Visit to a two-person workshop that builds radio-controlled models to order, each for a single hobbyist. Their next one is a two-car carrier that steers by folding in the middle. They want us to supply the front car's tracked chassis, bare and rolling, with two driven tracks. They expect to sell about 50 a year.

**Use**
- Lawns, gravel and snow; damp, never under water; slopes of 30°.
- Ground pressure under 1 kPa when loaded, averaged over the tracks' outline.
- In a bend, neither track may force the other to skid along the ground.
- It carries 2 kg of body and battery, which they clamp on. A hand may lean on that load, over the centre line, with 100 N.
- The drive must bear 1 N m at each sprocket.

**Size**
- At most 3 kg.
- It travels ready to couple in a box of 650 x 310 x 140 mm inside.
- At least 45 mm clear under the middle.

**The rear car (fixed)**
- It holds the motor. Its shaft turns at 1,200 rpm, at which they want 0.8 to 1.2 m/s.
- That shaft is jointed and slides. It ends in a yoke for a 6 mm shaft with a 2.5 mm cross pin, 90 mm above the ground and about 100 mm behind the steering pivot.
- Its hitch is a fork, open in the middle and 51 mm over its two arms. The lower face is 67 mm above the ground. The arms end in an 8 mm radius round M4 pivot bolts on one upright line, and fold 30° each way.
- The steering bracket needs four 3 mm holes on 13 x 25 mm, centred 32.5 mm ahead of the pivot, low on the hitch.

**Upkeep**
- The owner tightens the tracks without taking them off, and renews worn running parts with hand tools.

**Price**
- They can pay €900 a unit. They have no suppliers in mind and leave the making to us.

# The design

**What the ground and the hand ask**

I size for the limits: 3 kg of chassis and 2 kg of load, so 49 N. With a 100 N hand on top that is about 150 N, or 75 N a side, and I let one wheel take all of a side.

On a 30° slope 5 kg needs 49 x 0.5 = 24.5 N, which at a 24 mm sprocket radius is 0.29 N m a side. The 1 N m peak rules instead: 1,000 / 24 = 42 N in each track and 83 N at the hitch.

**Five wheels a side, and a raised sprocket**

The tracks are 94 mm wide. Five 70 mm wheels at 77 mm pitch lay 310 mm of each on the ground: 49 N / (2 x 94 x 310 mm²) = 0.84 kPa. Four wheels at that pitch give 1.12 kPa, which is too much. A sixth would make the chassis 666 mm long, past the 650 mm box.

The rear car's shaft arrives 90 mm up, so I put the sprocket axis there too, 45 mm above the wheel axles. The shaft then runs straight into the gears. With the sprocket at axle height, the gear housing, which reaches 26 mm below its axis, would hang 19 mm off the ground.

**A tube for a backbone**

A flat 3 mm plate, 120 mm wide, is the simple frame. A 32 mm square tube with a 1 mm wall has nearly seven times its section modulus (1,200 against 180 mm³) at a third of the weight. It also covers the drive rod.

Two flat steel strips cross under the tube and carry the side frames on M6 screws 160 mm apart. The front strip is 25 x 3 mm, the rear one 42 x 2 mm. The wheels stand 35 mm outside the screws, so the strips bend. The worst case is a hand at the tube's rear end, which with half the payload puts (100 x 235 / 160 + 10) / 2 = 78 N on each rear screw. If the rear strip also took the whole wheel overhang, it would see (78 x 48 + 75 x 35) / 28 = 227 MPa, against 355 MPa for S355.

Each side frame is a 20 mm square tube, 1 mm thick, with a sloping arm to the sprocket. In solid bar the two straight beams alone would weigh 2.1 kg, most of the mass allowed.

Sprung wheels would ride better, but ten sprung arms don't fit the price. The wheels are fixed.

**Letting the tracks run at different speeds**

In a bend the outer track travels further. A solid axle would skid one of them, so the drive needs a differential. Cutting bevel gears for 50 units a year would use up the price, so I buy a complete 1/10 model-car differential with its 14-tooth pinion and 42-tooth crown gear. At 1,200 rpm the 3:1 ratio gives 400 rpm at the sprockets and 1.0 m/s. A 2:1 pair would give 1.5 m/s and a 4:1 pair 0.75 m/s, both outside the range.

At the peak the pinion carries 0.67 N m on a mean radius of 6.1 mm, so 109 N, or 119 N with the force that parts the teeth. It overhangs its bearings: 119 x 19.6 / 13 = 179 N on the front one, a 5 x 13 x 4 with a static rating of about 430 N.

The housing is two PA12 halves, powder printed and then bored, which needs no mould. The pinion's two bearings sit in one turned acetal nose, so the split does not run through their seats. Two 3 mm aluminium cheek plates hold the housing on a folded steel support.

**A rod that needs no lining up**

The input is a 6 mm stainless rod. It hangs between the pinion's universal joint and one bronze bush at the hitch, 385 mm apart. For that span the whirling speed is about 4,800 rpm (1.57 x 5,050 m/s x 0.0015 m / 0.385² m² = 80 Hz), four times what it runs at. A sleeve joins on a short stub, which the rear car's yoke takes. This end overhangs the bush by 116 mm and lowers the whirling speed; by how much must be worked out with that yoke's weight.

**Half shafts that forgive a welded frame**

The sprocket bearings sit in a welded side frame and the differential in a printed housing, so their axes will not quite agree. Each half shaft has a bought universal joint outside and a pinned 6 mm ball inside. The ball slides in the differential's slotted cup, 1.5 mm each way. The side frame can then be slid into place with its shaft fitted.

Every universal joint is held by screws with a 2.5 mm pin through the shaft. At 1 N m the pin sees 200 N in shear, 41 MPa. The 5 mm shaft has 14 mm³ of torsion modulus left at its cross hole, so it sees 1,000 / 14 = 71 MPa there, and is tempered 420 stainless with a yield of 600 MPa.

The sprocket overhangs its bearings by 25.4 mm. With 30 N of tension in each run and 42 N of drive, at most 102 N pulls on it: 102 x 44.6 / 19.2 = 237 N on the outer bearing, rated at about 590 N.

**Tracks, sprockets and wheels without moulds**

The tracks are bought as spares of a 1/12 model snow vehicle. The same soft loop, turned round, serves both sides. Its rungs stand about 18.9 mm apart, which sets eight teeth on a 48 mm pitch circle. The sprockets are printed in PA12.

A wheel mould is hard to pay for with 500 wheels a year. Each wheel is a ring of PVC pipe with two routed plywood discs, glued on an aluminium tube. Two polymer bushes are pressed into the tube and can be renewed. The axles are turned from hexagon bar, so a 10 mm spanner holds them while either nut is turned.

**Tightening a track in place**

The rear axle sits in an aluminium block inside the beam and slides 14 mm. The owner loosens one nut from between the tracks and turns an M4 screw at the beam's end, reached through a window of the track. Four turns draw the axle back 2.8 mm; I estimate 30 N of tension, still to be tested. The other 5.2 mm takes up about 1 % of stretch. At the peak torque the upper run carries 30 + 42 = 72 N, so the track pulls this axle forward with 144 N. With 75 N of weight that makes 162 N on the wheel, 25 mm outside the beam. The axle's M4 stud alone would see 162 x 25 / 6.3 = 643 MPa, far too much for 303 stainless, so the nut must clamp the hexagon hard to the beam. Whether it can isn't shown: the preload has to be worked out for all ten axles, and the studs made thicker if it falls short.

**The hitch**

A 3 mm steel tongue under the backbone forms the lower ear and carries the steering bracket's holes. A folded upright forms the upper ear, doubled by a pad. The ears leave 51.5 mm for the 51 mm fork. The upright's flanges end 10 mm ahead of the pivot, so the fork's 8 mm ends swing past.

**Putting it together**

The centre frame and the two side frames are TIG welded in fixtures, and the bearing and bush seats are reamed afterwards. The differential unit is shimmed, closed and bolted to its support; then the rod goes in from behind. Each side frame is finished on the bench, slid under the strips and bolted. A close hole in front locates it and a slot behind takes up welding error. The tracks go on last, with the rear axles forward. There are no cables on this unit.

**Check against the brief**

- Ground pressure: met, 0.84 kPa at the mass limit.
- Bends: met by the differential. It is an open one, so a track that loses grip spins and the other stops pulling.
- 30° slope: torque met, 0.29 of 1 N m; grip to be tested on grass, gravel and snow.
- 2 kg and a 100 N hand: met in the frame, 227 of 355 MPa in the rear strip; not shown in the axles' studs; the glued wheels are to be tested.
- 1 N m at each sprocket: met in the shafts, pins and bearings; open in the rear axles' studs; the printed sprockets and gear housing, the hitch under its 83 N, and the bought differential, universal joints and tracks are to be tested.
- Mass: estimated at 2.3 kg, to be weighed.
- Box: met, 589 x 280 x 125 mm with the stub fitted.
- Clearance: met, 50 mm under the differential support.
- Speed: met, 1.0 m/s.
- Rear car: hitch, holes and shaft end met, the last 6 mm thick, cross-drilled for the 2.5 mm pin and ending 102 mm behind the pivot. At 30° the stub's end swings 51 mm off the rear car's centre line, so the fold is to be tested with that car's shaft.
- Upkeep: the bushes press out, a track comes off with its rear axle forward and then its sprocket with one nut, and the tension screw and its nut are reached with the track on. Room for a spanner on the rear axle's hexagon, inside the track, is to be tested.
- €900: not costed; parts and working hours must be priced before release. The bought drive units and tracks, the laser-cut, sawn and printed pieces, and the unsprung wheels serve it.

Weak spots: without springs, a loaded drop of more than about 25 mm onto hard ground may bend the strips (an estimate, to be tested). The housing must be checked against the differential actually bought. The steel frame is bare and the wheels' outer discs are plain plywood, so both need a coat against the wet.

design.py (build123d, millimetres) builds the pieces and their assembly, and ends with product, the parts list, where each made piece names the folder of its shop programs. Its other words: bodies: what moves as one, the first standing still; joins: how the copies of a body hold; joints: a tree, each at 0 in the pose drawn; stops: copies that meet at the end of a range; loops: pins that close a linkage; couples: gears, screws, belts and cables; rolls: how it runs on the floor; order: each copy with the way it comes from, and how far; show: about six seconds of the product at work; along: threaded on before the wire is fixed; bends: pressed aside as the other moves; part_of: the larger machine; carries: the load of its use; yearly: how many are made in a year; spec: the ratings, loads, sizes and flows of such a product; tools: tool points with their payload. Part 1 of 2:

FILE: design.py
"""Track unit of a radio-controlled two-car carrier: welded frame, bevel differential, two lattice tracks.

+x is forward (the differential's end), +y is the left side, x = 0 is the middle road wheel.
"""
from functools import cache
from math import acos, asin, atan2, cos, degrees, hypot, pi, radians, sin, sqrt, tan

from build123d import *


# ---- Axes
AXLE_Z, WHEEL_PITCH = 45, 77
TENSION_TRAVEL, TAKE_UP, DRAWN_BACK = 14, 8, 2  # the rear axle's slot, what is left of it behind the axle, and the axle's setting
AXLE_XS = [2 * WHEEL_PITCH, WHEEL_PITCH, 0, -WHEEL_PITCH, -2 * WHEEL_PITCH - DRAWN_BACK]
DRIVE_X, DRIVE_Z = 230, 90  # where the input axis meets the sprocket axis
WHEEL_Y = 104  # middle of the wheel row and of the sprocket's teeth
RIGHT, LEFT = SIDES = (-1, 1)

# ---- Clearance holes, and the holes of self-clinching nuts
CLEAR = {2.5: 2.7, 3: 3.2, 4: 4.5, 5: 5.5, 6: 6.4}
CLINCH = {4: (5.4, 7.9, 2), 6: (8.7, 11, 4)}  # shank, body, height
LEAD_IN, BUSH_EDGE, THREAD_EDGE = 0.3, 0.2, 0.5  # chamfers

# ---- Main frame
SPINE, SPINE_REAR, SPINE_FRONT, SPINE_Z = 32, -141, 165, 83
TUBE_WALL, TUBE_R = 1, 2
SCALLOP_R, SCALLOP_DEPTH, SCALLOP_CUT = 18, 7, 2.5
SPINE_UNDER = SPINE_Z - SPINE / 2
STRIP, PLATE, THIN = 3, 2, 1.5  # sheet gauges; the thin one bends at a radius of its thickness
CROSS_SPAN = 161
REAR_CROSS_X, REAR_CROSS_W, REAR_BOLT_X = -75, 42, -66
FRONT_CROSS_X, FRONT_CROSS_W = 94, 25
REAR_SLOT = 1.5  # each side frame is located by a hole in front and a slot behind
TONGUE_W, TONGUE_FRONT = 42, REAR_CROSS_X + REAR_CROSS_W / 2
TONGUE_HOLE, TONGUE_HOLES_X, TONGUE_HOLE_GRID = 3, -191.5, (13, 25)
TONGUE_FORK_X, TONGUE_FORK_W = -115, 24  # under the spine the tongue runs on as two prongs
UPRIGHT_X, UPRIGHT_W, UPRIGHT_H, UPRIGHT_FLANGE = -206, 48, 53, 8
FOOT_W, FOOT_FLARE = 50, 12  # the tongue widens under the upright
PIVOT_X, PIVOT_HOLE, EAR_R, EAR_BLEND, EAR_PAD_D = -224, 4.2, 6.5, 5, 12
HITCH_BOSS_D, HITCH_BOSS_L, HITCH_SPIGOT_D, HITCH_SPIGOT_PLAY = 13, 8, 10, 0.2  # behind the upright, for the rod's bush
SUPPORT_REAR, SUPPORT_FRONT, SUPPORT_FOLD_END = 122, 211, 174
SUPPORT_DEPTH, SUPPORT_WINDOW_X, SUPPORT_WINDOW = 17, 147, (38, 20)
WEB_X, WEB_W, WEB_H = 182, 33, 12
SUPPORT_BOLT_XS, SUPPORT_BOLT_Z = (188, 204), SPINE_UNDER - 10

# ---- Side frames
BEAM, BEAM_Y, BEAM_REAR, KNEE_X = 20, 69, -170, 169
ARM_SLOPE = degrees(atan2(DRIVE_Z - AXLE_Z, DRIVE_X - KNEE_X))
ARM_L = hypot(DRIVE_Z - AXLE_Z, DRIVE_X - KNEE_X)
BOSS_D, BOSS_L = 19, 22
SADDLE_L, SADDLE_W = 23, 18  # it stands on the beam, its legs from wall to wall
BEAM_TOP = AXLE_Z + BEAM / 2
FRONT_SADDLE_TOP, REAR_SADDLE_TOP = SPINE_UNDER - STRIP, SPINE_UNDER - STRIP - PLATE
STUD_HOLE, SLEEVE_HOLE = 4.2, 7.1  # outer and inner wall of the beam
CRUSH_D, CRUSH_WALL, CRUSH_PROUD = 7, 1.2, 0.5  # the nut clamps the outer wall through the sleeve
CRUSH_L = BEAM - TUBE_WALL + CRUSH_PROUD

# ---- Track tensioners: a screw draws the rear axle's block back in the beam, and the axle's nut clamps both walls onto it
SLIDER, SLIDER_R, SLIDER_L, SLIDER_BACK, SLIDER_HOLE = 17.8, 1.5, 18, 4.5, 4.1
DRAW_SCREW, DRAW_PITCH, DRAW_SCREW_L, DRAW_OFFSET = 4, 0.7, 25, 5  # toward a corner: past the axle, and behind a row of the track's windows
CAP_T, CAP_SPIGOT, CAP_SPIGOT_L = 3, 17.6, 1
SEAM_GROOVE_R, SEAM_GROOVE_DEPTH = 6, 1  # block and cap pass over the tube's inner weld seam, which lies in the beam's top or bottom wall
SEAM_GROOVES = [(way * (SLIDER / 2 + SEAM_GROOVE_R - SEAM_GROOVE_DEPTH), 0) for way in (1, -1)]

# ---- Road wheels
WHEEL_D, WHEEL_W, RIM_WALL, WHEEL_EDGE = 70, 35, 1.5, 1
DISC_T, DISC_LIP, BACK_T, GLUE_GAP, RIM_GAP = 3, 1.5, 1.5, 0.1, 0.3
WHEEL_HUB_D, WHEEL_HUB_WALL, END_PLAY = 10, 1.2, 0.2  # the tube's wall before it is reamed
WHEEL_BUSH_BORE, WHEEL_BUSH_D, WHEEL_BUSH_L, WHEEL_BUSH_FLANGE_D, WHEEL_BUSH_FLANGE = 6, 8, 8, 12, 1  # ISO 3547 flanged bush
RUN_FIT = 0.05  # the play with which the road wheels and the planets run
AXLE_THREAD, AXLE_THREAD_L, STUD_L = 4, 10, 28
AXLE_HEX, AXLE_HEX_L, AXLE_COLLAR_D = 10, 3.5, 8  # a 10 mm spanner holds the axle while its nuts are turned
AXLE_COLLAR_L = WHEEL_Y - WHEEL_W / 2 - WHEEL_BUSH_FLANGE - END_PLAY - BEAM_Y - BEAM / 2
JOURNAL_END = AXLE_COLLAR_L + WHEEL_W + 2 * (WHEEL_BUSH_FLANGE + END_PLAY)
WASHER_PILOT, RELIEF_W, RELIEF_DEPTH = 0.6, 1.1, 0.5  # a land centres the washer, and the thread's relief follows it

# ---- Tracks
TRACK_Y, BANDS, BAND_PITCH, BAND_W, BAND_T = 93, 5, 22, 6, 1.4
TRACK_W = (BANDS - 1) * BAND_PITCH + BAND_W
CLEATS, CLEAT_H, CLEAT_ROOT, CLEAT_TIP = 26, 8.6, 2.6, 1.4
RUNG_W, RUNG_OVER = 6, 0.9  # heights are taken from the bands' middle
NUB_W, NUB_H, NUB_BANDS = 5, 4.5, (1, 4)  # bands counted from the inner edge
GUIDE_W, GUIDE_L, GUIDE_H, GUIDE_GAP, GUIDE_SLOPE = 4.5, 4, 6.5, 1, 20  # horns that straddle wheels and sprocket, and slope away from them
SLACK_R = 200  # the lower run hangs in an arc from the first wheel to the sprocket
FIRST_CLEAT = 45  # degrees above the sprocket's front

# ---- Sprockets
SPROCKET_TEETH, SPROCKET_R, SPROCKET_W = 8, 24, WHEEL_W  # pitch radius
TOOTH_W, TOOTH_TIP_W, TOOTH_H = 12, 8, 5
TOOTH_PLAY, TOOTH_RELIEF = 1.2, 0.6  # in the track's window, and off each involute flank at the tip
DRUM_WALL, DRUM_WEB, HUB_D, HUB_L, PIN_HUB_D, PIN_HUB_L = 2, 2.5, 13, 23, 22, 5
SPROCKET_BORE, SPROCKET_PIN, SPROCKET_PIN_L, SPROCKET_PIN_AT = 8, 3, 18, 2.5
SPROCKET_Y = WHEEL_Y - SPROCKET_W / 2
SHOULDER_D, SLIP_FIT, HUB_PLAY = 10, 0.02, 0.1
NUT_THREAD, NUT_THREAD_L, NUT_RELIEF_D, NUT_RELIEF_W = 5, 10, 3.8, 1.5

# ---- Ball bearings: bore, outside, width, inner ring's outside, outer ring's land; and the flange's diameter and thickness
SHAFT_BEARING, SHAFT_FLANGE = (8, 16, 5, 10.6, 14), (18, 1.1)  # F688-2RS
PINION_BEARING, PINION_FLANGE = (5, 13, 4, 7.6, 11.2), (15, 1)  # F695-2RS
CASE_BEARING = (10, 15, 4, 11.4, 13.8)  # 6700-2RS
BOSS_INNER, BOSS_OUTER = BEAM_Y - BOSS_L / 2 - SHAFT_FLANGE[1], BEAM_Y + BOSS_L / 2 + SHAFT_FLANGE[1]

# ---- Universal joints, measured from the cross
SHAFT_D = 5  # every shaft in a yoke but the rod
FORK_D, FORK_SLOT, FORK_DEPTH, FORK_BASE, FORK_EAR_W, FORK_TIP, FORK_TIP_R = 16, 8.1, 5.5, 7.5, 7, 3.5, 3
YOKE_HUB_D, YOKE_L, SHAFT_STOP, GRUB_AT = 12, 14, 6, 10.5
BLOCK, BLOCK_L, CROSS_PIN, PIN_RUN = 8, 7, 3, 0.03
GRUB, GRUB_L, GRUB_PIN = 4, 3, 2.5  # every set screw ends in a pin that passes through its shaft and the hub's far wall
GRUB_HOLE = GRUB_PIN + PIN_RUN
YOKE_SHIM_D, YOKE_SHIM = 10, 1  # a pack between yoke and bearing takes up the shaft's end play
OUTPUT_JOINT_Y = BOSS_INNER - YOKE_SHIM - YOKE_L

# ---- Half shafts: a pinned ball tilts and slides in the differential's slotted drive cup, so the sprocket's axis may lie beside the differential's
PLUNGE, BALL_Y, BALL_D, BALL_TIP, BALL_PIN_L = 1.5, 23, 6, 2.2, 10  # each way; from the middle plane; the flat beyond the ball's centre
DRIVE_CUP_D, DRIVE_CUP_PLAY, DRIVE_PIN, BALL_PIN_PRESS = 9.8, 0.05, 2, 0.02

# ---- Bevel gears of the bought differential: teeth, module, face width
CROWN, PINION = (42, 1, 5.5), (14, 1, 5.5)
SIDE_GEAR, PLANET = (20, 0.8, 3), (10, 0.8, 3)
PRESSURE_ANGLE, ADDENDUM, DEDENDUM, BACKLASH = 25, 0.9, 1.2, 0.06

# ---- Differential case, measured from its centre
CUP_D, CUP_BORE, CASE_FLOOR, CASE_BACK, CASE_SHOULDER, CASE_END = 30, 20, 7.6, 11, 13, 17
GASKET_T, CUP_MOUTH = 0.5, 7.1
CASE_SCREW, CASE_SCREW_L, CASE_SCREW_R, CASE_TAP_DEPTH = 2.5, 10, 12.5, 7.5
SEAL_CORD, SEAL_SEAT_D, SEAL_SEAT_L = 1.5, 7.5, 2
SHIM_D, SHIM_T, SIDE_GEAR_BACK, SIDE_PIN_L = 12, 0.5, 7, 10
SIDE_PIN_AT = SIDE_GEAR_BACK - DRIVE_PIN / 2
SPIDER_PIN_D, SPIDER_PIN_L, SPIDER_SLOT = 2.5, 23.5, 2.6
PLUG, PLUG_L = 3, 4
OUTPUT_START, OUTPUT_PLAY = 3.4, 0.1
MESH_SHIM, PINION_SHIM_D, CASE_SHIM_D = 0.5, 8, 12  # packs of 0.1 leaves that set the bevel mesh, each drawn as one

# ---- Gear housing, measured from the differential's centre
HOUSING_HALF, HOUSING_R, HOUSING_ROOM, HOUSING_FLOOR = 18.5, 24.5, 22.3, 12.5
CROWN_SIDE, CUP_SIDE = (13.5, 10.5, 20.3), (7, 6, 17)  # end of the full diameter outside and inside, floor radius
HOUSING_SHOULDER_R, SPIGOT_D, SPIGOT_END, DOME_D, DOME_END, DISH_D, DISH_DEPTH = 19.5, 35.6, 21, 29, 26.5, 19, 3
LUG_HALF, LUG_W, LUG_OVER, LUG_SPOTFACE = 7, 11, 4, 6
REAR_LUG, FRONT_LUG = (-16, 22), (24.5, 14)  # each is mirrored below the axis
LUG_PILOT, LUG_SCREW_L, LUG_SEAT, LUG_BOSS_D, LUG_BOSS_END = 2.2, 13, 4.5, 7, 9
DOWEL, DOWEL_L, DOWEL_HOLE_L, DOWELS = 2, 8, 4.5, [(26.5, 0), (-30, -13)]
PINION_SEAT, PINION_SPAN = 23, 17  # from the centre to the first bearing, and over both
NOSE_FLANGE_D, NOSE_WAIST_D, NOSE_HEAD_D, NOSE_RIM, NECK_PLAY = 21, 18, 22, 2, 0.3  # the pinion's thrust seats the inner flange
NOSE_L = PINION_SPAN - 2 * PINION_FLANGE[1]
NECK_START = PINION_SEAT + PINION_FLANGE[1] + NOSE_RIM
NECK_END = NECK_START + NOSE_L - 2 * NOSE_RIM - NECK_PLAY
NECK_R, PINION_ROOM_R = 13.5, 11
NECK_RIBS = [(15.5, 3, 0), (16.5, 9, 4)]  # radius, and from where to where ahead of the neck's end
MOUNT, MOUNT_D = (-31, 9), 11
INSERT_BORE, INSERT_D, INSERT_L, MOUNT_HOLE_L = 5, 6, 6, 8
INPUT_JOINT_X = DRIVE_X - PINION_SEAT - PINION_SPAN - YOKE_SHIM - YOKE_L
CHEEK_T, CHEEK_HOLE, CHEEK_R = 3, 36, 31
CHEEK_REAR, CHEEK_STEP, CHEEK_FRONT, CHEEK_TOP = -49, -38, 32, 35
CHEEK_BOTTOM = SPINE_UNDER - SUPPORT_DEPTH - DRIVE_Z

# ---- Input rod: it hangs between the pinion's universal joint and one bush in the hitch upright
ROD_D, SLEEVE_X, SLEEVE_D, SLEEVE_L, SLEEVE_GRUB_AT = 6, -285, 12, 35, 10
ROD_REAR, ROD_FRONT = SLEEVE_X + 0.5, INPUT_JOINT_X - SHAFT_STOP
STUB_L, ROD_CHAMFER = 40, 0.5
ROD_BUSH_BORE, ROD_BUSH_D, ROD_BUSH_PRESS, ROD_BUSH_FLANGE_D, ROD_BUSH_FLANGE = 6.1, 8, 0.04, 10, 1

# ---- Standard fasteners
WASHER = {4: (4.3, 9, 0.8), 5: (5.3, 10, 1)}  # ISO 7089: bore, outside, thickness
LOCK_NUT = {4: (7, 3.2, 5), 5: (8, 4.7, 6.2)}  # ISO 10511: across flats, hexagon's height, height
CAP_HEAD = (7, 4, 3)  # ISO 4762 M4: head, height, key
BUTTON = {4: (7.6, 2.2, 2.5), 5: (9.5, 2.75, 3), 6: (10.5, 3.3, 4)}  # ISO 7380: head, height, key
SINK_D, SINK_H = 5.6, 1.55  # ISO 10642 M2.5

UP = (Align.CENTER, Align.CENTER, Align.MIN)
DOWN = (Align.CENTER, Align.CENTER, Align.MAX)


# ---- Sketch helpers
def outline(points, plane=Plane.XY):
    """A closed outline through (u, v) or (u, v, corner radius)."""
    with BuildSketch(plane) as sketch:
        Polygon(*[p[:2] for p in points], align=None)
        for u, v, radius in (p for p in points if len(p) == 3):
            fillet(sketch.vertices().sort_by_distance((u, v, 0))[0], radius)
    return sketch.sketch


def mirrored(half):
    """The points of an outline that is symmetric about its first axis, from those of one half."""
    return [*half, *[(u, -v, *r) for u, v, *r in reversed(half)]]


def chamfered(points):
    """The corners (a, b) or (a, b, chamfer) of a closed profile, with each chamfer as its two ends."""
    corners = []
    for k, (a, b, *size) in enumerate(points):
        for c, d, *_ in (points[k - 1], points[(k + 1) % len(points)]) if size else ():
            share = size[0] / hypot(c - a, d - b)
            corners.append((a + (c - a) * share, b + (d - b) * share))
        corners += [] if size else [(a, b)]
    return corners


def half_section(points):
    """Half the section of a round piece about Z, through (diameter, z) or (diameter, z, chamfer)."""
    return outline(chamfered([(d / 2, *rest) for d, *rest in points]), Plane.XZ)


def ring(bore, outside, start, end, edge=LEAD_IN):
    """The half section of a sleeve with broken edges."""
    return half_section([(bore, start, edge), (outside, start, edge), (outside, end, edge), (bore, end, edge)])


def tube_section(size, x):
    with BuildSketch(Plane.YZ.offset(x)) as sketch:
        RectangleRounded(size, size, TUBE_R)
        RectangleRounded(size - 2 * TUBE_WALL, size - 2 * TUBE_WALL, TUBE_R - TUBE_WALL, mode=Mode.SUBTRACT)
    return sketch.sketch


def channel_section(width, depth, t, plane):
    """A bent U whose back lies on the plane's second axis and whose legs point along minus its first."""
    half = width / 2
    return outline(mirrored([(0, half, 2 * t), (-depth, half), (-depth, half - t), (-t, half - t, t)]), plane)


def along_x(z):
    """The place of a cross hole along X, at the height z of a round piece."""
    return Pos(0, 0, z) * Rot(0, 90, 0)


HANGING = Plane(origin=(0, 0, 0), x_dir=(0, 0, 1), z_dir=(-1, 0, 0))  # a channel along X with its legs down
STANDING = HANGING.rotated((0, 0, 90))  # the same along Y


# ---- Main frame
def make_spine():
    with BuildPart() as spine:
        extrude(tube_section(SPINE, SPINE_REAR), SPINE_FRONT - SPINE_REAR, dir=(1, 0, 0))
        reach = SCALLOP_R - SCALLOP_DEPTH
        with Locations((SPINE_REAR - reach, 0, SPINE / 2), (SPINE_FRONT + reach, 0, SPINE / 2)):
            Hole(SCALLOP_R, SCALLOP_CUT)
    return spine.part


def crossmember(width, thickness, bolt_x, slot=0):
    with BuildPart() as strip:
        with BuildSketch():
            RectangleRounded(width, CROSS_SPAN, 1)
            with Locations((bolt_x, BEAM_Y), (bolt_x, -BEAM_Y)):
                if slot:
                    SlotCenterToCenter(slot, CLEAR[6], mode=Mode.SUBTRACT)
                else:
                    Circle(CLEAR[6] / 2, mode=Mode.SUBTRACT)
        extrude(amount=thickness)
    return strip.part


def make_front_crossmember():
    return crossmember(FRONT_CROSS_W, STRIP, 0)


def make_rear_crossmember():
    return crossmember(REAR_CROSS_W, PLATE, REAR_BOLT_X - REAR_CROSS_X, REAR_SLOT)


def make_tongue():
    heel, toe = UPRIGHT_X - UPRIGHT_FLANGE - PLATE, UPRIGHT_X + PLATE
    with BuildPart() as tongue:
        edge = [(TONGUE_FORK_X, TONGUE_FORK_W / 2, 8), (TONGUE_FRONT, TONGUE_FORK_W / 2, 1), (TONGUE_FRONT, TONGUE_W / 2, 1),
                (toe + FOOT_FLARE, TONGUE_W / 2, 10), (toe, FOOT_W / 2, 4), (heel, FOOT_W / 2, 2), (heel, EAR_R, EAR_BLEND), (PIVOT_X, EAR_R)]
        extrude(outline(mirrored(edge)), STRIP, dir=(0, 0, 1))
        with Locations((PIVOT_X, 0)):
            Cylinder(EAR_R, STRIP, align=UP)
            Hole(PIVOT_HOLE / 2)
        with Locations((TONGUE_HOLES_X, 0)), GridLocations(*TONGUE_HOLE_GRID, 2, 2):
            Hole(TONGUE_HOLE / 2)
    return tongue.part


UPRIGHT_NOTCH = 2 * THIN + 0.5  # the open corner between the top flange and each side flange


def make_hitch_upright():
    top, half, pivot = UPRIGHT_H, UPRIGHT_W / 2 - UPRIGHT_NOTCH, PIVOT_X - UPRIGHT_X
    with BuildPart() as upright:
        extrude(channel_section(UPRIGHT_W, UPRIGHT_FLANGE, THIN, Plane.XY), top - UPRIGHT_NOTCH, dir=(0, 0, 1))
        fold = [(0, 0), (0, top, 2 * THIN), (-UPRIGHT_FLANGE, top), (-UPRIGHT_FLANGE, top - THIN), (-THIN, top - THIN, THIN), (-THIN, 0)]
        extrude(outline(fold, Plane.XZ), half, both=True)
        with BuildSketch(Plane.XY.offset(top - THIN)):
            add(outline(mirrored([(-2 * THIN, half), (-UPRIGHT_FLANGE, half), (-UPRIGHT_FLANGE, EAR_R, EAR_BLEND), (pivot, EAR_R)])))
            with Locations((pivot, 0)):
                Circle(EAR_R)
                Circle(PIVOT_HOLE / 2, mode=Mode.SUBTRACT)
        extrude(amount=THIN)
        with Locations(along_x(DRIVE_Z - SPINE_UNDER)):
            Hole((HITCH_SPIGOT_D + HITCH_SPIGOT_PLAY) / 2)
    return upright.part


def make_ear_pad():
    """It doubles the upper ear round the steering pivot."""
    return washer(PIVOT_HOLE, EAR_PAD_D, THIN)


def make_hitch_boss():
    """z = 0 is the spigot's end, flush with the upright's front."""
    with BuildPart() as boss:
        revolve(half_section([(ROD_BUSH_D, 0, BUSH_EDGE), (HITCH_SPIGOT_D, 0, BUSH_EDGE), (HITCH_SPIGOT_D, THIN), (HITCH_BOSS_D, THIN),
                              (HITCH_BOSS_D, HITCH_BOSS_L, LEAD_IN), (ROD_BUSH_D, HITCH_BOSS_L, LEAD_IN)]), Axis.Z)
    return boss.part


def make_differential_support():
    """A channel under the spine, whose legs run on as two arms for the cheeks and whose back turns up as a web."""
    with BuildPart() as support:
        extrude(channel_section(2 * HOUSING_HALF, SUPPORT_DEPTH, THIN, HANGING.offset(-SUPPORT_REAR)), SUPPORT_FOLD_END - SUPPORT_REAR, dir=(1, 0, 0))
        arm = [(SUPPORT_FOLD_END, -2 * THIN), (SUPPORT_FRONT, -2 * THIN, 2), (SUPPORT_FRONT, -SUPPORT_DEPTH, 2), (SUPPORT_FOLD_END, -SUPPORT_DEPTH)]
        for side in SIDES:
            extrude(outline(arm, Plane.XZ.offset(-side * HOUSING_HALF)), THIN, dir=(0, -side, 0))
        web = [(SUPPORT_FOLD_END, 0), (WEB_X - THIN, 0, THIN), (WEB_X - THIN, WEB_H), (WEB_X, WEB_H), (WEB_X, -THIN, 2 * THIN), (SUPPORT_FOLD_END, -THIN)]
        extrude(outline(web, Plane.XZ), WEB_W / 2, both=True)
        with BuildSketch(), Locations((SUPPORT_WINDOW_X, 0)):
            RectangleRounded(*SUPPORT_WINDOW, 4)
        extrude(amount=-THIN, mode=Mode.SUBTRACT)
        with Locations(*[Pos(x, 0, SUPPORT_BOLT_Z - SPINE_UNDER) * Rot(90, 0, 0) for x in SUPPORT_BOLT_XS]):
            Hole(CLINCH[4][0] / 2)
    return support.part


# ---- Side frames
TENSION_SLOT_X = AXLE_XS[-1] + TENSION_TRAVEL / 2 - TAKE_UP


def side_beam(side):
    """The outer wall takes the fixed axles' studs, the inner wall their crush sleeves; the rear axle's stud slides in both."""
    with BuildPart() as beam:
        extrude(tube_section(BEAM, BEAM_REAR), KNEE_X - BEAM_REAR + BEAM, dir=(1, 0, 0))
        split(bisect_by=Plane((KNEE_X, 0, 0), z_dir=(cos(radians(ARM_SLOPE / 2)), 0, sin(radians(ARM_SLOPE / 2)))), keep=Keep.BOTTOM)
        for way, hole in ((side, STUD_HOLE), (-side, SLEEVE_HOLE)):
            with BuildSketch(Plane.XZ):
                with Locations(*[(x, 0) for x in AXLE_XS[:-1]]):
                    Circle(hole / 2)
                with Locations((TENSION_SLOT_X, 0)):
                    SlotCenterToCenter(TENSION_TRAVEL, STUD_HOLE)
            extrude(amount=BEAM, dir=(0, way, 0), mode=Mode.SUBTRACT)
    return beam.part


def make_right_beam():
    return side_beam(RIGHT)


def make_left_beam():
    return side_beam(LEFT)


def make_front_arm():
    with BuildPart() as arm:
        extrude(tube_section(BEAM, -BEAM), BEAM + ARM_L, dir=(1, 0, 0))
        split(bisect_by=Plane((0, 0, 0), z_dir=(cos(radians(ARM_SLOPE / 2)), 0, -sin(radians(ARM_SLOPE / 2)))), keep=Keep.TOP)
        with Locations(Pos(ARM_L, 0, 0) * Rot(90, 0, 0)):
            Hole(BOSS_D / 2)
    return arm.part


def make_bearing_boss():
    with BuildPart() as boss:
        revolve(ring(SHAFT_BEARING[1], BOSS_D, -BOSS_L / 2, BOSS_L / 2), Axis.Z)
    return boss.part


def saddle(top):
    """z = 0 is its roof, under the crossmember."""
    with BuildPart() as bracket:
        extrude(channel_section(SADDLE_L, top - BEAM_TOP, THIN, STANDING), SADDLE_W / 2, both=True)
        Hole(CLINCH[6][0] / 2)
    return bracket.part


def make_saddle():
    return saddle(FRONT_SADDLE_TOP)


def make_rear_saddle():
    return saddle(REAR_SADDLE_TOP)


def make_tension_block():
    """Z runs along the beam from the block's rear face; the axle passes along Y."""
    with BuildPart() as block:
        with BuildSketch():
            RectangleRounded(SLIDER, SLIDER, SLIDER_R)
            with Locations(*SEAM_GROOVES):
                Circle(SEAM_GROOVE_R, mode=Mode.SUBTRACT)
            with Locations((DRAW_OFFSET, DRAW_OFFSET)):
                Circle(DRAW_SCREW / 2, mode=Mode.SUBTRACT)
        extrude(amount=SLIDER_L)
        with Locations(Pos(0, 0, SLIDER_BACK) * Rot(90, 0, 0)):
            Hole(SLIDER_HOLE / 2)
    return block.part


def make_beam_cap():
    """The draw screw's head bears on it; z = 0 is the beam's end."""
    with BuildPart() as cap:
        with BuildSketch():
            RectangleRounded(BEAM, BEAM, TUBE_R)
        extrude(amount=-CAP_T)
        with BuildSketch():
            RectangleRounded(CAP_SPIGOT, CAP_SPIGOT, SLIDER_R)
            with Locations(*SEAM_GROOVES):
                Circle(SEAM_GROOVE_R, mode=Mode.SUBTRACT)
        extrude(amount=CAP_SPIGOT_L)
        chamfer(cap.faces().sort_by(Axis.Z)[-1].edges(), LEAD_IN)
        with Locations((DRAW_OFFSET, DRAW_OFFSET)):
            Hole(CLEAR[DRAW_SCREW] / 2)
    return cap.part


# ---- Road wheels
AXLE_CORNERS, AXLE_HEX_EDGE = 1.2 * AXLE_HEX, 0.6  # a cone breaks the hexagon's corners on each face


def make_axle():
    """z = 0 is the hexagon's face on the beam. The outer nut and its washer seat on the journal's end."""
    tip, journal, neck = JOURNAL_END + AXLE_THREAD_L, WHEEL_BUSH_BORE - RUN_FIT, AXLE_THREAD - 2 * RELIEF_DEPTH
    relief = JOURNAL_END + WASHER_PILOT
    with BuildPart() as axle:
        revolve(half_section([(0, -STUD_L), (AXLE_THREAD, -STUD_L, THREAD_EDGE), (AXLE_THREAD, 0), (AXLE_HEX - BUSH_EDGE, 0), (AXLE_CORNERS, AXLE_HEX_EDGE),
                              (AXLE_CORNERS, AXLE_HEX_L - AXLE_HEX_EDGE), (AXLE_HEX - BUSH_EDGE, AXLE_HEX_L), (AXLE_COLLAR_D, AXLE_HEX_L),
                              (AXLE_COLLAR_D, AXLE_COLLAR_L, BUSH_EDGE), (journal, AXLE_COLLAR_L), (journal, JOURNAL_END, BUSH_EDGE),
                              (AXLE_THREAD, JOURNAL_END), (AXLE_THREAD, relief), (neck, relief), (neck, relief + RELIEF_W), (AXLE_THREAD, relief + RELIEF_W),
                              (AXLE_THREAD, tip, THREAD_EDGE), (0, tip)]), Axis.Z)
        extrude(hexagon(AXLE_HEX, -STUD_L), STUD_L + tip, mode=Mode.INTERSECT)
    return axle.part


def make_crush_sleeve():
    with BuildPart() as sleeve:
        Cylinder(CRUSH_D / 2, CRUSH_L, align=UP)
        Hole(CRUSH_D / 2 - CRUSH_WALL)
    return sleeve.part


def make_wheel_rim():
    with BuildPart() as rim:
        Cylinder(WHEEL_D / 2, WHEEL_W - DISC_LIP, align=UP)
        chamfer(rim.edges().sort_by(Axis.Z)[0], WHEEL_EDGE)
        Hole(WHEEL_D / 2 - RIM_WALL)
    return rim.part


DISC_SPIGOT_D = WHEEL_D - 2 * RIM_WALL - RIM_GAP


def make_wheel_disc():
    """z = 0 is the outer face; the rebate enters the rim."""
    with BuildPart() as disc:
        Cylinder(WHEEL_D / 2, DISC_LIP, align=UP)
        chamfer(disc.edges().sort_by(Axis.Z)[0], WHEEL_EDGE)
        Cylinder(DISC_SPIGOT_D / 2, DISC_T, align=UP)
        Hole((WHEEL_HUB_D + GLUE_GAP) / 2)
    return disc.part


def make_wheel_back():
    """It is glued into the rim, flush with its inner end."""
    with BuildPart() as back:
        Cylinder(DISC_SPIGOT_D / 2, BACK_T, align=UP)
        Hole((WHEEL_HUB_D + GLUE_GAP) / 2)
    return back.part


def make_wheel_hub():
    with BuildPart() as hub:
        revolve(ring(WHEEL_BUSH_D, WHEEL_HUB_D, -WHEEL_W / 2, WHEEL_W / 2), Axis.Z)
    return hub.part


def make_wheel_bush():
    """z = 0 is the underside of the flange."""
    bore, end = WHEEL_BUSH_BORE, WHEEL_BUSH_L - WHEEL_BUSH_FLANGE
    with BuildPart() as bush:
        revolve(half_section([(bore, -WHEEL_BUSH_FLANGE, LEAD_IN), (WHEEL_BUSH_FLANGE_D, -WHEEL_BUSH_FLANGE), (WHEEL_BUSH_FLANGE_D, 0), (WHEEL_BUSH_D, 0),
                              (WHEEL_BUSH_D, end, LEAD_IN), (bore, end, BUSH_EDGE)]), Axis.Z)
    return bush.part


# ---- Tracks
def track_arcs():
    """The bands' middle line, clockwise from the sprocket's top: (x, z, radius, from, to) with the angles of the outward normal."""
    wheel_r, front, rear = (WHEEL_D + BAND_T) / 2, AXLE_XS[0], AXLE_XS[-1]
    rise = DRIVE_Z - AXLE_Z
    top = 90 + degrees(atan2(rise, DRIVE_X - rear) - asin((wheel_r - SPROCKET_R) / hypot(rise, DRIVE_X - rear)))
    span, to_wheel, to_sprocket = hypot(rise, DRIVE_X - front), SLACK_R - wheel_r, SLACK_R - SPROCKET_R
    way = atan2(rise, DRIVE_X - front) + acos((span**2 + to_wheel**2 - to_sprocket**2) / (2 * span * to_wheel))
    x, z = front + to_wheel * cos(way), AXLE_Z + to_wheel * sin(way)
    leaves, meets = degrees(atan2(DRIVE_Z - z, DRIVE_X - x)), degrees(way) - 180
    return [(DRIVE_X, DRIVE_Z, SPROCKET_R, top, leaves), (x, z, SLACK_R, leaves, meets),
            (front, AXLE_Z, wheel_r, meets, -90), (rear, AXLE_Z, wheel_r, -90, top - 360)]


def track_line(offset=0):
    """The closed line that runs `offset` outside the bands' middle, in the XZ plane."""
    spots = [[(x + (r + offset) * cos(radians(a)), 0, z + (r + offset) * sin(radians(a))) for a in (start, (start + end) / 2, end)]
             for x, z, r, start, end in track_arcs()]
    sprocket, slack, front, rear = (Edge.make_three_point_arc(*three) for three in spots)
    return [sprocket, slack, front, Edge.make_line(front @ 1, rear @ 0), rear, Edge.make_line(rear @ 1, sprocket @ 0)]


def rung_places():
    """A place in the XZ sketch for each rung, cleats first and then every other one, with its Y pointing outward."""
    edges = track_line()
    loop, places = sum(edge.length for edge in edges), []
    for k in range(2 * CLEATS):
        along = (radians(track_arcs()[0][3] - FIRST_CLEAT) * SPROCKET_R + k * loop / (2 * CLEATS)) % loop
        for edge in edges:
            if along <= edge.length:
                spot, way = edge @ (along / edge.length), edge % (along / edge.length)
                places.append(Pos(spot.X, spot.Z) * Rot(0, 0, degrees(atan2(way.Z, way.X))))
                break
            along -= edge.length
    return places


def round_tooth(width, height):
    """A tapered nub with a round top, standing on the bands' middle line; a negative height points inward."""
    tip = 0.4 * width
    return outline([(-width / 2, 0), (width / 2, 0), (tip, height, 0.9 * tip), (-tip, height, 0.9 * tip)])


def guide_horn(way):
    """It points along -Y from the bands' middle line; the face that looks at the wheels rises from z = 0 and leans toward `way`."""
    lean = (GUIDE_H - BAND_T / 2) * tan(radians(GUIDE_SLOPE))
    with BuildPart() as horn:
        extrude(round_tooth(GUIDE_L, -GUIDE_H), GUIDE_W, dir=(0, 0, way))
        extrude(outline([(-BAND_T / 2, 0), (-GUIDE_H, way * lean), (-GUIDE_H, 0)], Plane.YZ), GUIDE_L, both=True, mode=Mode.SUBTRACT)
    return horn.part


@cache
def make_left_track():
    """One endless moulding; y = 0 is its middle band."""
    places = rung_places()
    band_ys = [(k - BANDS // 2) * BAND_PITCH for k in range(BANDS)]
    horns = {WHEEL_Y - TRACK_Y - way * (WHEEL_W / 2 + GUIDE_GAP): guide_horn(way) for way in (-1, 1)}
    bar = [(-RUNG_W / 2, RUNG_OVER), (-RUNG_W / 2, -BAND_T), (RUNG_W / 2, -BAND_T), (RUNG_W / 2, RUNG_OVER)]
    crest = BAND_T / 2 + CLEAT_H
    blade = [(CLEAT_ROOT / 2, RUNG_OVER), (CLEAT_TIP / 2, crest), (-CLEAT_TIP / 2, crest), (-CLEAT_ROOT / 2, RUNG_OVER)]
    inside, outside = Wire(track_line(-BAND_T / 2)), Wire(track_line(BAND_T / 2))

    def row(shape, spots, ys, width):
        return [Plane.XZ.offset(width / 2 - y) * spot * shape.face() for spot in spots for y in ys]

    with BuildPart() as belt:
        extrude([Pos(0, y - BAND_W / 2, 0) * Face(outside) for y in band_ys], BAND_W, dir=(0, 1, 0))
        extrude(row(outline(bar + blade), places[::2], [0], TRACK_W) + row(outline(bar), places[1::2], [0], TRACK_W), TRACK_W, dir=(0, 1, 0))
        extrude(Face(inside), TRACK_W, both=True, mode=Mode.SUBTRACT)
        extrude(row(round_tooth(NUB_W, NUB_H), places[1::2], [band_ys[k] for k in NUB_BANDS], BAND_W), BAND_W, dir=(0, 1, 0))
        add([Plane.XZ.offset(-y) * spot * horn for spot in places for y, horn in horns.items()])
    return belt.part


def make_right_track():
    with BuildPart() as belt:
        add(make_left_track())
        mirror(about=Plane.XZ, mode=Mode.REPLACE)
    return belt.part


DRUM_D = 2 * SPROCKET_R - BAND_T


def sprocket_tooth():
    """Involutes of the pitch circle: they meet a rung square, so that the pull does not lift it, and let it roll off."""
    root, tip = DRUM_D / 2 - 1, DRUM_D / 2 + TOOTH_H
    half = pi / SPROCKET_TEETH - (RUNG_W + TOOTH_PLAY) / (2 * SPROCKET_R)

    def flank(r, way):
        roll, share = acos(min(SPROCKET_R / r, 1)), max(r - SPROCKET_R, 0) / (tip - SPROCKET_R)
        angle = half - tan(roll) + roll - share**2 * TOOTH_RELIEF / r
        return r * cos(angle), way * r * sin(angle)

    with BuildSketch() as tooth:
        with BuildLine():
            for way in (1, -1):
                ThreePointArc(*[flank(r, way) for r in (SPROCKET_R, (SPROCKET_R + tip) / 2, tip)])
            Polyline(flank(SPROCKET_R, 1), flank(root, 1), flank(root, -1), flank(SPROCKET_R, -1))
            ThreePointArc(flank(tip, 1), (tip, 0), flank(tip, -1))
        make_face()
        fillet(tooth.vertices().group_by(Axis.X)[-1], 1)
    return tooth.sketch


def make_sprocket():
    """z = 0 is the inner face, with the slot that grips the drive pin."""
    room, web, middle = DRUM_D - 2 * DRUM_WALL, (SPROCKET_W - DRUM_WEB) / 2, SPROCKET_W / 2
    with BuildPart() as sprocket:
        with BuildSketch(Plane.XY.offset(middle)):
            with PolarLocations(0, SPROCKET_TEETH, 180 / SPROCKET_TEETH):
                add(sprocket_tooth())
        extrude(amount=TOOTH_W / 2, both=True)
        # The teeth taper across the track, to find their windows.
        for way in (1, -1):
            foot, top, over = middle + way * TOOTH_W / 2, middle + way * TOOTH_TIP_W / 2, DRUM_D + 2 * TOOTH_H
            revolve(half_section([(DRUM_D, foot), (over, top), (over + 2, top), (over + 2, foot)]), Axis.Z, mode=Mode.SUBTRACT)
        revolve(half_section([(SPROCKET_BORE, 0, LEAD_IN), (PIN_HUB_D, 0), (PIN_HUB_D, PIN_HUB_L), (HUB_D, 2 * PIN_HUB_L), (HUB_D, web), (room, web), (room, 0),
                              (DRUM_D, 0, WHEEL_EDGE), (DRUM_D, SPROCKET_W, WHEEL_EDGE), (room, SPROCKET_W), (room, web + DRUM_WEB),
                              (HUB_D, web + DRUM_WEB), (HUB_D, HUB_L), (SPROCKET_BORE, HUB_L)]), Axis.Z)
        with BuildSketch():
            Rectangle(SPROCKET_PIN_L + 0.4, SPROCKET_PIN)
        extrude(amount=SPROCKET_PIN_AT + SPROCKET_PIN / 2 + 0.3, mode=Mode.SUBTRACT)
    return sprocket.part


SPROCKET_SHAFT_START = OUTPUT_JOINT_Y + SHAFT_STOP
BEARING_SEAT_START = BOSS_INNER + LEAD_IN  # inside the inner ring, so that the shim bears on the ring
SPROCKET_SEAT_END = SPROCKET_Y + HUB_L + HUB_PLAY  # the nut and its washer seat on steel, and the plastic hub is not clamped
SPROCKET_SHAFT_END = SPROCKET_SEAT_END + NUT_THREAD_L


def make_sprocket_shaft():
    """z is the distance from the vehicle's middle plane."""
    seat, journal, relief = SPROCKET_BORE - SLIP_FIT, SHAFT_BEARING[0], SPROCKET_SEAT_END + WASHER_PILOT
    with BuildPart() as shaft:
        revolve(half_section([(0, SPROCKET_SHAFT_START), (SHAFT_D, SPROCKET_SHAFT_START, LEAD_IN), (SHAFT_D, BEARING_SEAT_START),
                              (journal, BEARING_SEAT_START, LEAD_IN), (journal, BOSS_OUTER), (SHOULDER_D, BOSS_OUTER, BUSH_EDGE),
                              (SHOULDER_D, SPROCKET_Y, BUSH_EDGE), (seat, SPROCKET_Y), (seat, SPROCKET_SEAT_END, LEAD_IN), (NUT_THREAD, SPROCKET_SEAT_END),
                              (NUT_THREAD, relief), (NUT_RELIEF_D, relief), (NUT_RELIEF_D, relief + NUT_RELIEF_W), (NUT_THREAD, relief + NUT_RELIEF_W),
                              (NUT_THREAD, SPROCKET_SHAFT_END, THREAD_EDGE), (0, SPROCKET_SHAFT_END)]), Axis.Z)
        with Locations(along_x(OUTPUT_JOINT_Y + GRUB_AT)):
            Hole(GRUB_HOLE / 2)
        with Locations(along_x(SPROCKET_Y + SPROCKET_PIN_AT)):
            Hole(SPROCKET_PIN / 2)
    return shaft.part


# ---- Universal joints and half shafts
def yoke(bore):
    """The cross is at the origin with this yoke's trunnions along X; the hub points to +Z."""
    with BuildPart() as fork:
        revolve(half_section([(bore, -FORK_TIP), (FORK_D, -FORK_TIP), (FORK_D, FORK_BASE, 0.5), (YOKE_HUB_D, FORK_BASE),
                              (YOKE_HUB_D, YOKE_L, 0.5), (bore, YOKE_L, LEAD_IN)]), Axis.Z)
        side = [(-FORK_D, -FORK_D), (FORK_D, -FORK_D), (FORK_D, FORK_BASE), (FORK_EAR_W / 2, FORK_BASE), (FORK_EAR_W / 2, -FORK_TIP, FORK_TIP_R),
                (-FORK_EAR_W / 2, -FORK_TIP, FORK_TIP_R), (-FORK_EAR_W / 2, FORK_BASE), (-FORK_D, FORK_BASE)]
        extrude(outline(side, Plane.YZ), FORK_D, both=True, mode=Mode.SUBTRACT)
        with Locations((0, 0, FORK_DEPTH)):
            Box(FORK_SLOT, FORK_D, FORK_D, align=DOWN, mode=Mode.SUBTRACT)
        with Locations(along_x(0)):
            Hole((CROSS_PIN + PIN_RUN) / 2)
        with Locations(along_x(GRUB_AT) * Pos(0, 0, YOKE_HUB_D / 2)):
            CounterBoreHole(GRUB_HOLE / 2, GRUB / 2, GRUB_L)
    return fork.part


def make_yoke():
    return yoke(SHAFT_D)


def make_rod_yoke():
    return yoke(ROD_D)


def make_joint_block():
    """The joint's cross, drawn as one with its four trunnions"""
    with BuildPart() as block:
        Box(BLOCK, BLOCK, BLOCK_L)
        with Locations(Rot(0, 90, 0), Rot(90, 0, 0)):
            Cylinder(CROSS_PIN / 2, FORK_D)
    return block.part


BALL_STUB_L = OUTPUT_JOINT_Y - SHAFT_STOP - BALL_Y
BALL_STUB_HOLE = OUTPUT_JOINT_Y - GRUB_AT - BALL_Y


def make_ball_stub():
    """The ball's centre is the origin, and the shank goes into the near yoke."""
    with BuildPart() as stub:
        Sphere(BALL_D / 2, rotation=(0, 0, 90))
        split(bisect_by=Plane.XY.offset(-BALL_TIP))
        revolve(half_section([(0, 0), (SHAFT_D, 0), (SHAFT_D, BALL_STUB_L, LEAD_IN), (0, BALL_STUB_L)]), Axis.Z)
        with Locations(along_x(0)):
            Hole((DRIVE_PIN - BALL_PIN_PRESS) / 2)
        with Locations(along_x(BALL_STUB_HOLE)):
            Hole(GRUB_HOLE / 2)
    return stub.part


# ---- Bevel gears: the cone's apex is the origin, the back points to +Z, and a tooth space lies on +X
def cone(gear, mate):
    """Pitch angle in radians, and the cone's length."""
    return atan2(gear[0], mate[0]), gear[1] * hypot(gear[0], mate[0]) / 2


def on_cone(gear, mate, height, small_end=False):
    """(diameter, z) of the point `height` modules outside the pitch cone, at the large or the small end."""
    angle, length = cone(gear, mate)
    share, h = 1 - small_end * gear[2] / length, height * gear[1]
    return 2 * share * (length * sin(angle) + h * cos(angle)), share * (length * cos(angle) - h * sin(angle))


def tooth_rim(gear, mate):
    """The blank's corners from the root at the large end, over the tips, to the root at the small end."""
    below = -DEDENDUM - 0.2
    return [on_cone(gear, mate, below), on_cone(gear, mate, ADDENDUM), on_cone(gear, mate, ADDENDUM, True), on_cone(gear, mate, below, True)]


def tooth_spaces(gear, mate):
    """Straight involute spaces, laid out on the back cone."""
    (teeth, module, face), (angle, length), pressure = gear, cone(gear, mate), radians(PRESSURE_ANGLE)
    pitch_r = length * tan(angle)
    base_r, root_r, tip_r = pitch_r * cos(pressure), pitch_r - DEDENDUM * module, pitch_r + (ADDENDUM + 0.1) * module

    def flank(r, way):
        roll = acos(min(base_r / r, 1))
        half = (pi * module / 2 + BACKLASH) / (2 * pitch_r) + tan(roll) - roll - tan(pressure) + pressure
        return r * cos(half), way * r * sin(half)

    sections = []
    for share in (0.95 - face / length, 1.05):
        back = Plane((0, 0, share * length / cos(angle)), x_dir=(cos(angle), 0, -sin(angle)), z_dir=(sin(angle), 0, cos(angle)))
        low = max(root_r, base_r) if base_r > root_r + 0.1 * module else root_r
        with BuildSketch(back) as space:
            with BuildLine():
                sides = [[Vector(flank(r, way)) * share for r in (low, pitch_r, tip_r)] for way in (1, -1)]
                roots = [Vector(flank(root_r, way)) * share for way in (1, -1) if low > root_r]
                for points in sides:
                    ThreePointArc(*points)
                Polyline(sides[0][0], *roots, sides[1][0])
                Polyline(sides[0][2], ((tip_r + module) * share, 0), sides[1][2])
            make_face()
        sections.append(space.sketch.face().outer_wire())
    cutter = Solid.make_loft(sections, ruled=True)
    return [Rot(0, 0, 360 * k / teeth) * cutter for k in range(teeth)]


def case_hub():
    """The back, hub and seal seat that cup and crown gear share, from the floor's middle outward."""
    seal, shoulder = CASE_FLOOR + SEAL_SEAT_L, CASE_SHOULDER - MESH_SHIM
    return [(SEAL_SEAT_D, CASE_FLOOR), (SEAL_SEAT_D, seal), (SHAFT_D, seal), (SHAFT_D, CASE_END, LEAD_IN), (CASE_BEARING[0], CASE_END, LEAD_IN),
            (CASE_BEARING[0], shoulder), (CASE_SHIM_D, shoulder), (CASE_SHIM_D, CASE_BACK)]


def make_crown_gear():
    rim, pilot = tooth_rim(CROWN, PINION), CUP_D + 0.05
    with BuildPart() as crown:
        revolve(half_section([*case_hub(), (rim[0][0] - 2, CASE_BACK), *rim, (pilot, rim[3][1]), (pilot, CASE_FLOOR)]), Axis.Z)
        add(tooth_spaces(CROWN, PINION), mode=Mode.SUBTRACT)
        with Locations((0, 0, CASE_BACK)), PolarLocations(CASE_SCREW_R, 4, 45):
            CounterSinkHole(CLEAR[CASE_SCREW] / 2, SINK_D / 2, counter_sink_angle=90)
    return crown.part


def make_pinion():
    rim, back, end = tooth_rim(PINION, CROWN), PINION_SEAT - MESH_SHIM, DRIVE_X - INPUT_JOINT_X - SHAFT_STOP
    with BuildPart() as pinion:
        revolve(half_section([(0, end), (SHAFT_D, end, LEAD_IN), (SHAFT_D, back), (rim[0][0] - 2, back), *rim, (0, rim[3][1])]), Axis.Z)
        add(tooth_spaces(PINION, CROWN), mode=Mode.SUBTRACT)
        with Locations(Pos(0, 0, DRIVE_X - INPUT_JOINT_X - GRUB_AT) * Rot(90, 0, 0)):
            Hole(GRUB_HOLE / 2)
    return pinion.part


def make_side_gear():
    rim = tooth_rim(SIDE_GEAR, PLANET)
    with BuildPart() as gear:
        revolve(half_section([(SHAFT_D, SIDE_GEAR_BACK), (SHIM_D + 1, SIDE_GEAR_BACK), *rim, (SHAFT_D, rim[3][1])]), Axis.Z)
        add(tooth_spaces(SIDE_GEAR, PLANET), mode=Mode.SUBTRACT)
        with Locations((0, 0, SIDE_GEAR_BACK)):
            Box(SIDE_PIN_L + 0.2, DRIVE_PIN + 0.05, DRIVE_PIN, align=DOWN, mode=Mode.SUBTRACT)
    return gear.part


def make_planet():
    """Its domed back runs on the cup's bore."""
    rim, bore, dome = tooth_rim(PLANET, SIDE_GEAR), SPIDER_PIN_D + RUN_FIT, CUP_BORE / 2 - RUN_FIT
    with BuildPart() as gear:
        revolve(half_section([(bore, dome), (rim[0][0] - 0.6, dome), *rim, (bore, rim[3][1])]), Axis.Z)
        Sphere(dome, rotation=(0, 90, 0), mode=Mode.INTERSECT)
        add(tooth_spaces(PLANET, SIDE_GEAR), mode=Mode.SUBTRACT)
    return gear.part


# ---- Differential case
def make_cup():
    with BuildPart() as cup:
        revolve(half_section([*case_hub(), (CUP_D, CASE_BACK, 1), (CUP_D, -CUP_MOUTH, LEAD_IN), (CUP_BORE, -CUP_MOUTH, LEAD_IN), (CUP_BORE, CASE_FLOOR)]), Axis.Z)
        with BuildSketch(Plane.XY.offset(-CUP_MOUTH)):
            for turn in (0, 90):
                SlotCenterToCenter(SPIDER_PIN_L, SPIDER_SLOT, rotation=turn)
        extrude(amount=CUP_MOUTH + SPIDER_PIN_D / 2, mode=Mode.SUBTRACT)
        with Locations((0, 0, -CUP_MOUTH)), PolarLocations(CASE_SCREW_R, 4, 45):
            Hole(CASE_SCREW / 2, CASE_TAP_DEPTH)
        # The side gear's pin and the oil go in here.
        with Locations(along_x(SIDE_PIN_AT)):
            Cylinder(PLUG / 2, CUP_D, align=UP, mode=Mode.SUBTRACT)
    return cup.part


def make_case_gasket():
    with BuildPart() as gasket:
        Cylinder(CUP_D / 2, GASKET_T, align=UP)
        Hole(CUP_BORE / 2)
        with PolarLocations(CASE_SCREW_R, 4, 45):
            Hole(CLEAR[CASE_SCREW] / 2)
    return gasket.part


def make_spider_pin():
    """The planets' two notched pins, drawn as one cross"""
    with BuildPart() as cross:
        with Locations(Rot(0, 90, 0), Rot(90, 0, 0)):
            Cylinder(SPIDER_PIN_D / 2, SPIDER_PIN_L)
    return cross.part

def make_output_shaft():
    """The drive cup; z is the distance from the differential's centre."""
    journal, back, bore = SHAFT_D - RUN_FIT, CASE_END + OUTPUT_PLAY, BALL_D + DRIVE_CUP_PLAY
    floor, mouth = BALL_Y - BALL_TIP - PLUNGE, OUTPUT_JOINT_Y - YOKE_L - PLUNGE
    with BuildPart() as shaft:
        revolve(half_section([(0, OUTPUT_START), (journal, OUTPUT_START, LEAD_IN), (journal, back), (DRIVE_CUP_D, back, LEAD_IN),
                              (DRIVE_CUP_D, mouth, LEAD_IN), (bore, mouth, LEAD_IN), (bore, floor), (0, floor)]), Axis.Z)
        with Locations((0, 0, BALL_Y - DRIVE_PIN / 2 - PLUNGE)):
            Box(DRIVE_CUP_D, DRIVE_PIN + DRIVE_CUP_PLAY, mouth, align=UP, mode=Mode.SUBTRACT)
        with Locations(along_x(SIDE_PIN_AT)):
            Hole(DRIVE_PIN / 2)
    return shaft.part


# ---- Gear housing
LUGS = [(x, way * z) for x, z in (REAR_LUG, FRONT_LUG) for way in (1, -1)]


def housing_half(side, shape):
    """y = 0 is the split face, and the half lies on that side of it."""
    full, room, floor_r = shape
    dish, away = DOME_END - DISH_DEPTH, (0, side, 0)
    along = lambda points: outline([(r, side * y, *rest) for r, y, *rest in points])
    about_x = lambda r0, r1, near, far: along([(-near, r0), (-far, r0), (-far, r1), (-near, r1)])
    with BuildPart() as half:
        revolve(along([(0, 0), (HOUSING_R, 0), (HOUSING_R, full, 3), (HOUSING_SHOULDER_R, HOUSING_HALF), (SPIGOT_D / 2, HOUSING_HALF),
                       (SPIGOT_D / 2, SPIGOT_END, 0.5), (DOME_D / 2, SPIGOT_END, 1), (DOME_D / 2, DOME_END, 2), (DISH_D / 2, DOME_END, 1),
                       (DISH_D / 2, dish, 1), (0, dish)]), Axis.Y)
        # Screw lugs: two behind, and one broad flange in front.
        for way in (1, -1):
            x, z = REAR_LUG
            lug = [(x - LUG_W / 2, 0), (x + LUG_W / 2, 0), (x + LUG_W / 2, way * (z + LUG_OVER), 1), (x - LUG_W / 2, way * (z + LUG_OVER), 1)]
            extrude(outline(lug, Plane.XZ), LUG_HALF, dir=away)
        x, z = FRONT_LUG
        extrude(outline(mirrored([(0, z + LUG_W / 2), (x + LUG_W / 2, z + LUG_W / 2, 1.5)]), Plane.XZ), LUG_HALF, dir=away)
        if side == LEFT:
            with BuildSketch(Plane.XZ):
                with Locations(*LUGS):
                    Circle(LUG_BOSS_D / 2)
            extrude(amount=LUG_BOSS_END, dir=away)
        # The ribbed neck that holds the pinion's nose, with the boss for the cheek screw.
        revolve(about_x(0, NECK_R, HOUSING_R / 2, NECK_END), Axis.X)
        for r, near, far in NECK_RIBS:
            revolve(about_x(0, r, NECK_END - near, NECK_END - far), Axis.X)
        with BuildSketch(Plane.XZ):
            with Locations(MOUNT):
                Circle(MOUNT_D / 2)
        extrude(amount=HOUSING_HALF, dir=away)
        split(bisect_by=Plane((0, 0, 0), z_dir=away))
        # Gear room, bearing seat, pinion room and neck bore.
        seat, land = CASE_BEARING[1] / 2, CASE_BEARING[4] / 2
        revolve(along([(0, 0), (HOUSING_ROOM, 0), (HOUSING_ROOM, room), (floor_r, HOUSING_FLOOR), (seat + LEAD_IN, HOUSING_FLOOR), (seat, HOUSING_FLOOR + LEAD_IN),
                       (seat, CASE_END), (land, CASE_END), (land, DOME_END), (0, DOME_END)]), Axis.Y, mode=Mode.SUBTRACT)
        revolve(about_x(0, PINION_ROOM_R, CUP_D / 2 - 1, NECK_START), Axis.X, mode=Mode.SUBTRACT)
        revolve(about_x(0, NOSE_WAIST_D / 2, NECK_START, NECK_END), Axis.X, mode=Mode.SUBTRACT)
        with Locations(*[Pos(x, 0, z) * Rot(90, 0, 0) for x, z in LUGS]):
            Hole((CLEAR[3] if side == RIGHT else LUG_PILOT) / 2)
        if side == RIGHT:
            with BuildSketch(Plane.XZ.offset(LUG_SEAT)):
                with Locations(*LUGS):
                    Circle(LUG_SPOTFACE / 2)
            extrude(amount=HOUSING_HALF, dir=away, mode=Mode.SUBTRACT)
        with Locations(*[Pos(x, 0, z) * Rot(90, 0, 0) for x, z in DOWELS]):
            Hole(DOWEL / 2, DOWEL_HOLE_L)
        with Locations(Pos(MOUNT[0], side * HOUSING_HALF, MOUNT[1]) * Rot(90, 0, 0)):
            Hole(INSERT_D / 2, MOUNT_HOLE_L)
    return half.part


def make_right_housing():
    return housing_half(RIGHT, CROWN_SIDE)


def make_left_housing():
    return housing_half(LEFT, CUP_SIDE)


def make_pinion_nose():
    """A spool for the pinion's two bearings; z = 0 is the end inside the housing."""
    seat = PINION_BEARING[1]
    with BuildPart() as nose:
        revolve(half_section([(seat, 0, LEAD_IN), (NOSE_FLANGE_D, 0, LEAD_IN), (NOSE_FLANGE_D, NOSE_RIM), (NOSE_WAIST_D, NOSE_RIM),
                              (NOSE_WAIST_D, NOSE_L - NOSE_RIM), (NOSE_HEAD_D, NOSE_L - NOSE_RIM), (NOSE_HEAD_D, NOSE_L, 0.5), (seat, NOSE_L, LEAD_IN)]), Axis.Z)
    return nose.part


def make_cheek_plate():
    """The origin is the sprocket axis; Y is up."""
    with BuildPart() as cheek:
        extrude(outline([(CHEEK_REAR, CHEEK_BOTTOM, 2), (CHEEK_FRONT, CHEEK_BOTTOM, CHEEK_R), (CHEEK_FRONT, CHEEK_TOP, CHEEK_R), (CHEEK_STEP, CHEEK_TOP, 1),
                         (CHEEK_STEP, 0, 2), (CHEEK_REAR, 0, 2)]), CHEEK_T, dir=(0, 0, 1))
        Hole(CHEEK_HOLE / 2)
        with Locations(MOUNT):
            Hole(CLEAR[5] / 2)
        with Locations(*[(x - DRIVE_X, SUPPORT_BOLT_Z - DRIVE_Z) for x in SUPPORT_BOLT_XS]):
            Hole(CLEAR[4] / 2)
    return cheek.part


# ---- Input rod
ROD_L = ROD_FRONT - ROD_REAR
ROD_HOLES = [SLEEVE_X + SLEEVE_GRUB_AT - ROD_REAR, INPUT_JOINT_X - GRUB_AT - ROD_REAR]
STUB_HOLES = [GRUB_AT - SHAFT_STOP, STUB_L - ROD_HOLES[0]]  # the first takes the same joint as the rod's front end


def rod(length, holes):
    with BuildPart() as bar:
        Cylinder(ROD_D / 2, length, align=UP)
        chamfer(bar.edges().filter_by(GeomType.CIRCLE), ROD_CHAMFER)
        with Locations(*[along_x(z) for z in holes]):
            Hole(GRUB_HOLE / 2)
    return bar.part


def make_input_rod():
    return rod(ROD_L, ROD_HOLES)


def make_stub_shaft():
    return rod(STUB_L, STUB_HOLES)


def make_coupling_sleeve():
    with BuildPart() as sleeve:
        revolve(ring(ROD_D, SLEEVE_D, -SLEEVE_L / 2, SLEEVE_L / 2), Axis.Z)
        with Locations(*[along_x(z) * Pos(0, 0, SLEEVE_D / 2) for z in (-SLEEVE_GRUB_AT, SLEEVE_GRUB_AT)]):
            CounterBoreHole(GRUB_HOLE / 2, GRUB / 2, SLEEVE_D / 2)
    return sleeve.part


def make_rod_bush():
    """z = 0 is the underside of the flange."""
    bore, seat = ROD_BUSH_BORE, ROD_BUSH_D + ROD_BUSH_PRESS
    with BuildPart() as bush:
        revolve(half_section([(bore, -ROD_BUSH_FLANGE, BUSH_EDGE), (ROD_BUSH_FLANGE_D, -ROD_BUSH_FLANGE, BUSH_EDGE), (ROD_BUSH_FLANGE_D, 0), (seat, 0),
                              (seat, HITCH_BOSS_L, LEAD_IN), (bore, HITCH_BOSS_L, BUSH_EDGE)]), Axis.Z)
    return bush.part


# ---- Standard parts
def inner_ring(bearing):
    bore, _, width, outside, _ = bearing
    with BuildPart() as part:
        revolve(ring(bore, outside, 0, width, 0.1), Axis.Z)
    return part.part


def outer_ring(bearing, flange=None):
    """With its two seals, which lie 0.3 under the faces."""
    _, outside, width, inner, land = bearing
    with BuildPart() as part:
        revolve(half_section([(inner + 0.1, 0.3), (land, 0.3), (land, 0), (outside, 0), (outside, width, 0.1), (land, width), (land, width - 0.3),
                              (inner + 0.1, width - 0.3)]), Axis.Z)
        if flange:
            revolve(half_section([(land, 0), (flange[0], 0), flange, (land, flange[1])]), Axis.Z)
    return part.part


def washer(bore, outside, thickness):
    with BuildPart() as part:
        Cylinder(outside / 2, thickness, align=UP)
        Hole(bore / 2)
    return part.part


def hexagon(flats, z):
    with BuildSketch(Plane.XY.offset(z)) as sketch:
        RegularPolygon(flats / 2, 6, major_radius=False)
    return sketch.sketch


def lock_nut(d):
    flats, body, height = LOCK_NUT[d]
    with BuildPart() as nut:
        extrude(hexagon(flats, 0), height)
        corner, edge = 1.16 * flats, 0.06 * flats
        revolve(half_section([(d, 0), (flats, 0), (corner, edge), (corner, body - edge), (0.94 * flats, body), (0.94 * flats, height, 0.5), (d, height)]),
                Axis.Z, mode=Mode.INTERSECT)
    return nut.part


def button_screw(d, length):
    head, height, key = BUTTON[d]
    with BuildPart() as screw:
        with BuildSketch(Plane.XZ):
            with BuildLine():
                edge = Polyline((0.21 * head, height), (0, height), (0, -length), (0.4 * d, -length), (d / 2, 0.1 * d - length), (d / 2, 0),
                                (head / 2, 0), (head / 2, 0.15 * height))
                RadiusArc(edge @ 0, edge @ 1, 0.62 * head)
            make_face()
        revolve(axis=Axis.Z)
        extrude(hexagon(key, height), -0.6 * height, mode=Mode.SUBTRACT)
    return screw.part


def make_oil_plug():
    with BuildPart() as screw:
        revolve(half_section([(0, 0), (PLUG, 0), (PLUG, -PLUG_L, 0.12 * PLUG), (0, -PLUG_L)]), Axis.Z)
        extrude(hexagon(PLUG / 2, 0), -0.4 * PLUG_L, mode=Mode.SUBTRACT)
    return screw.part
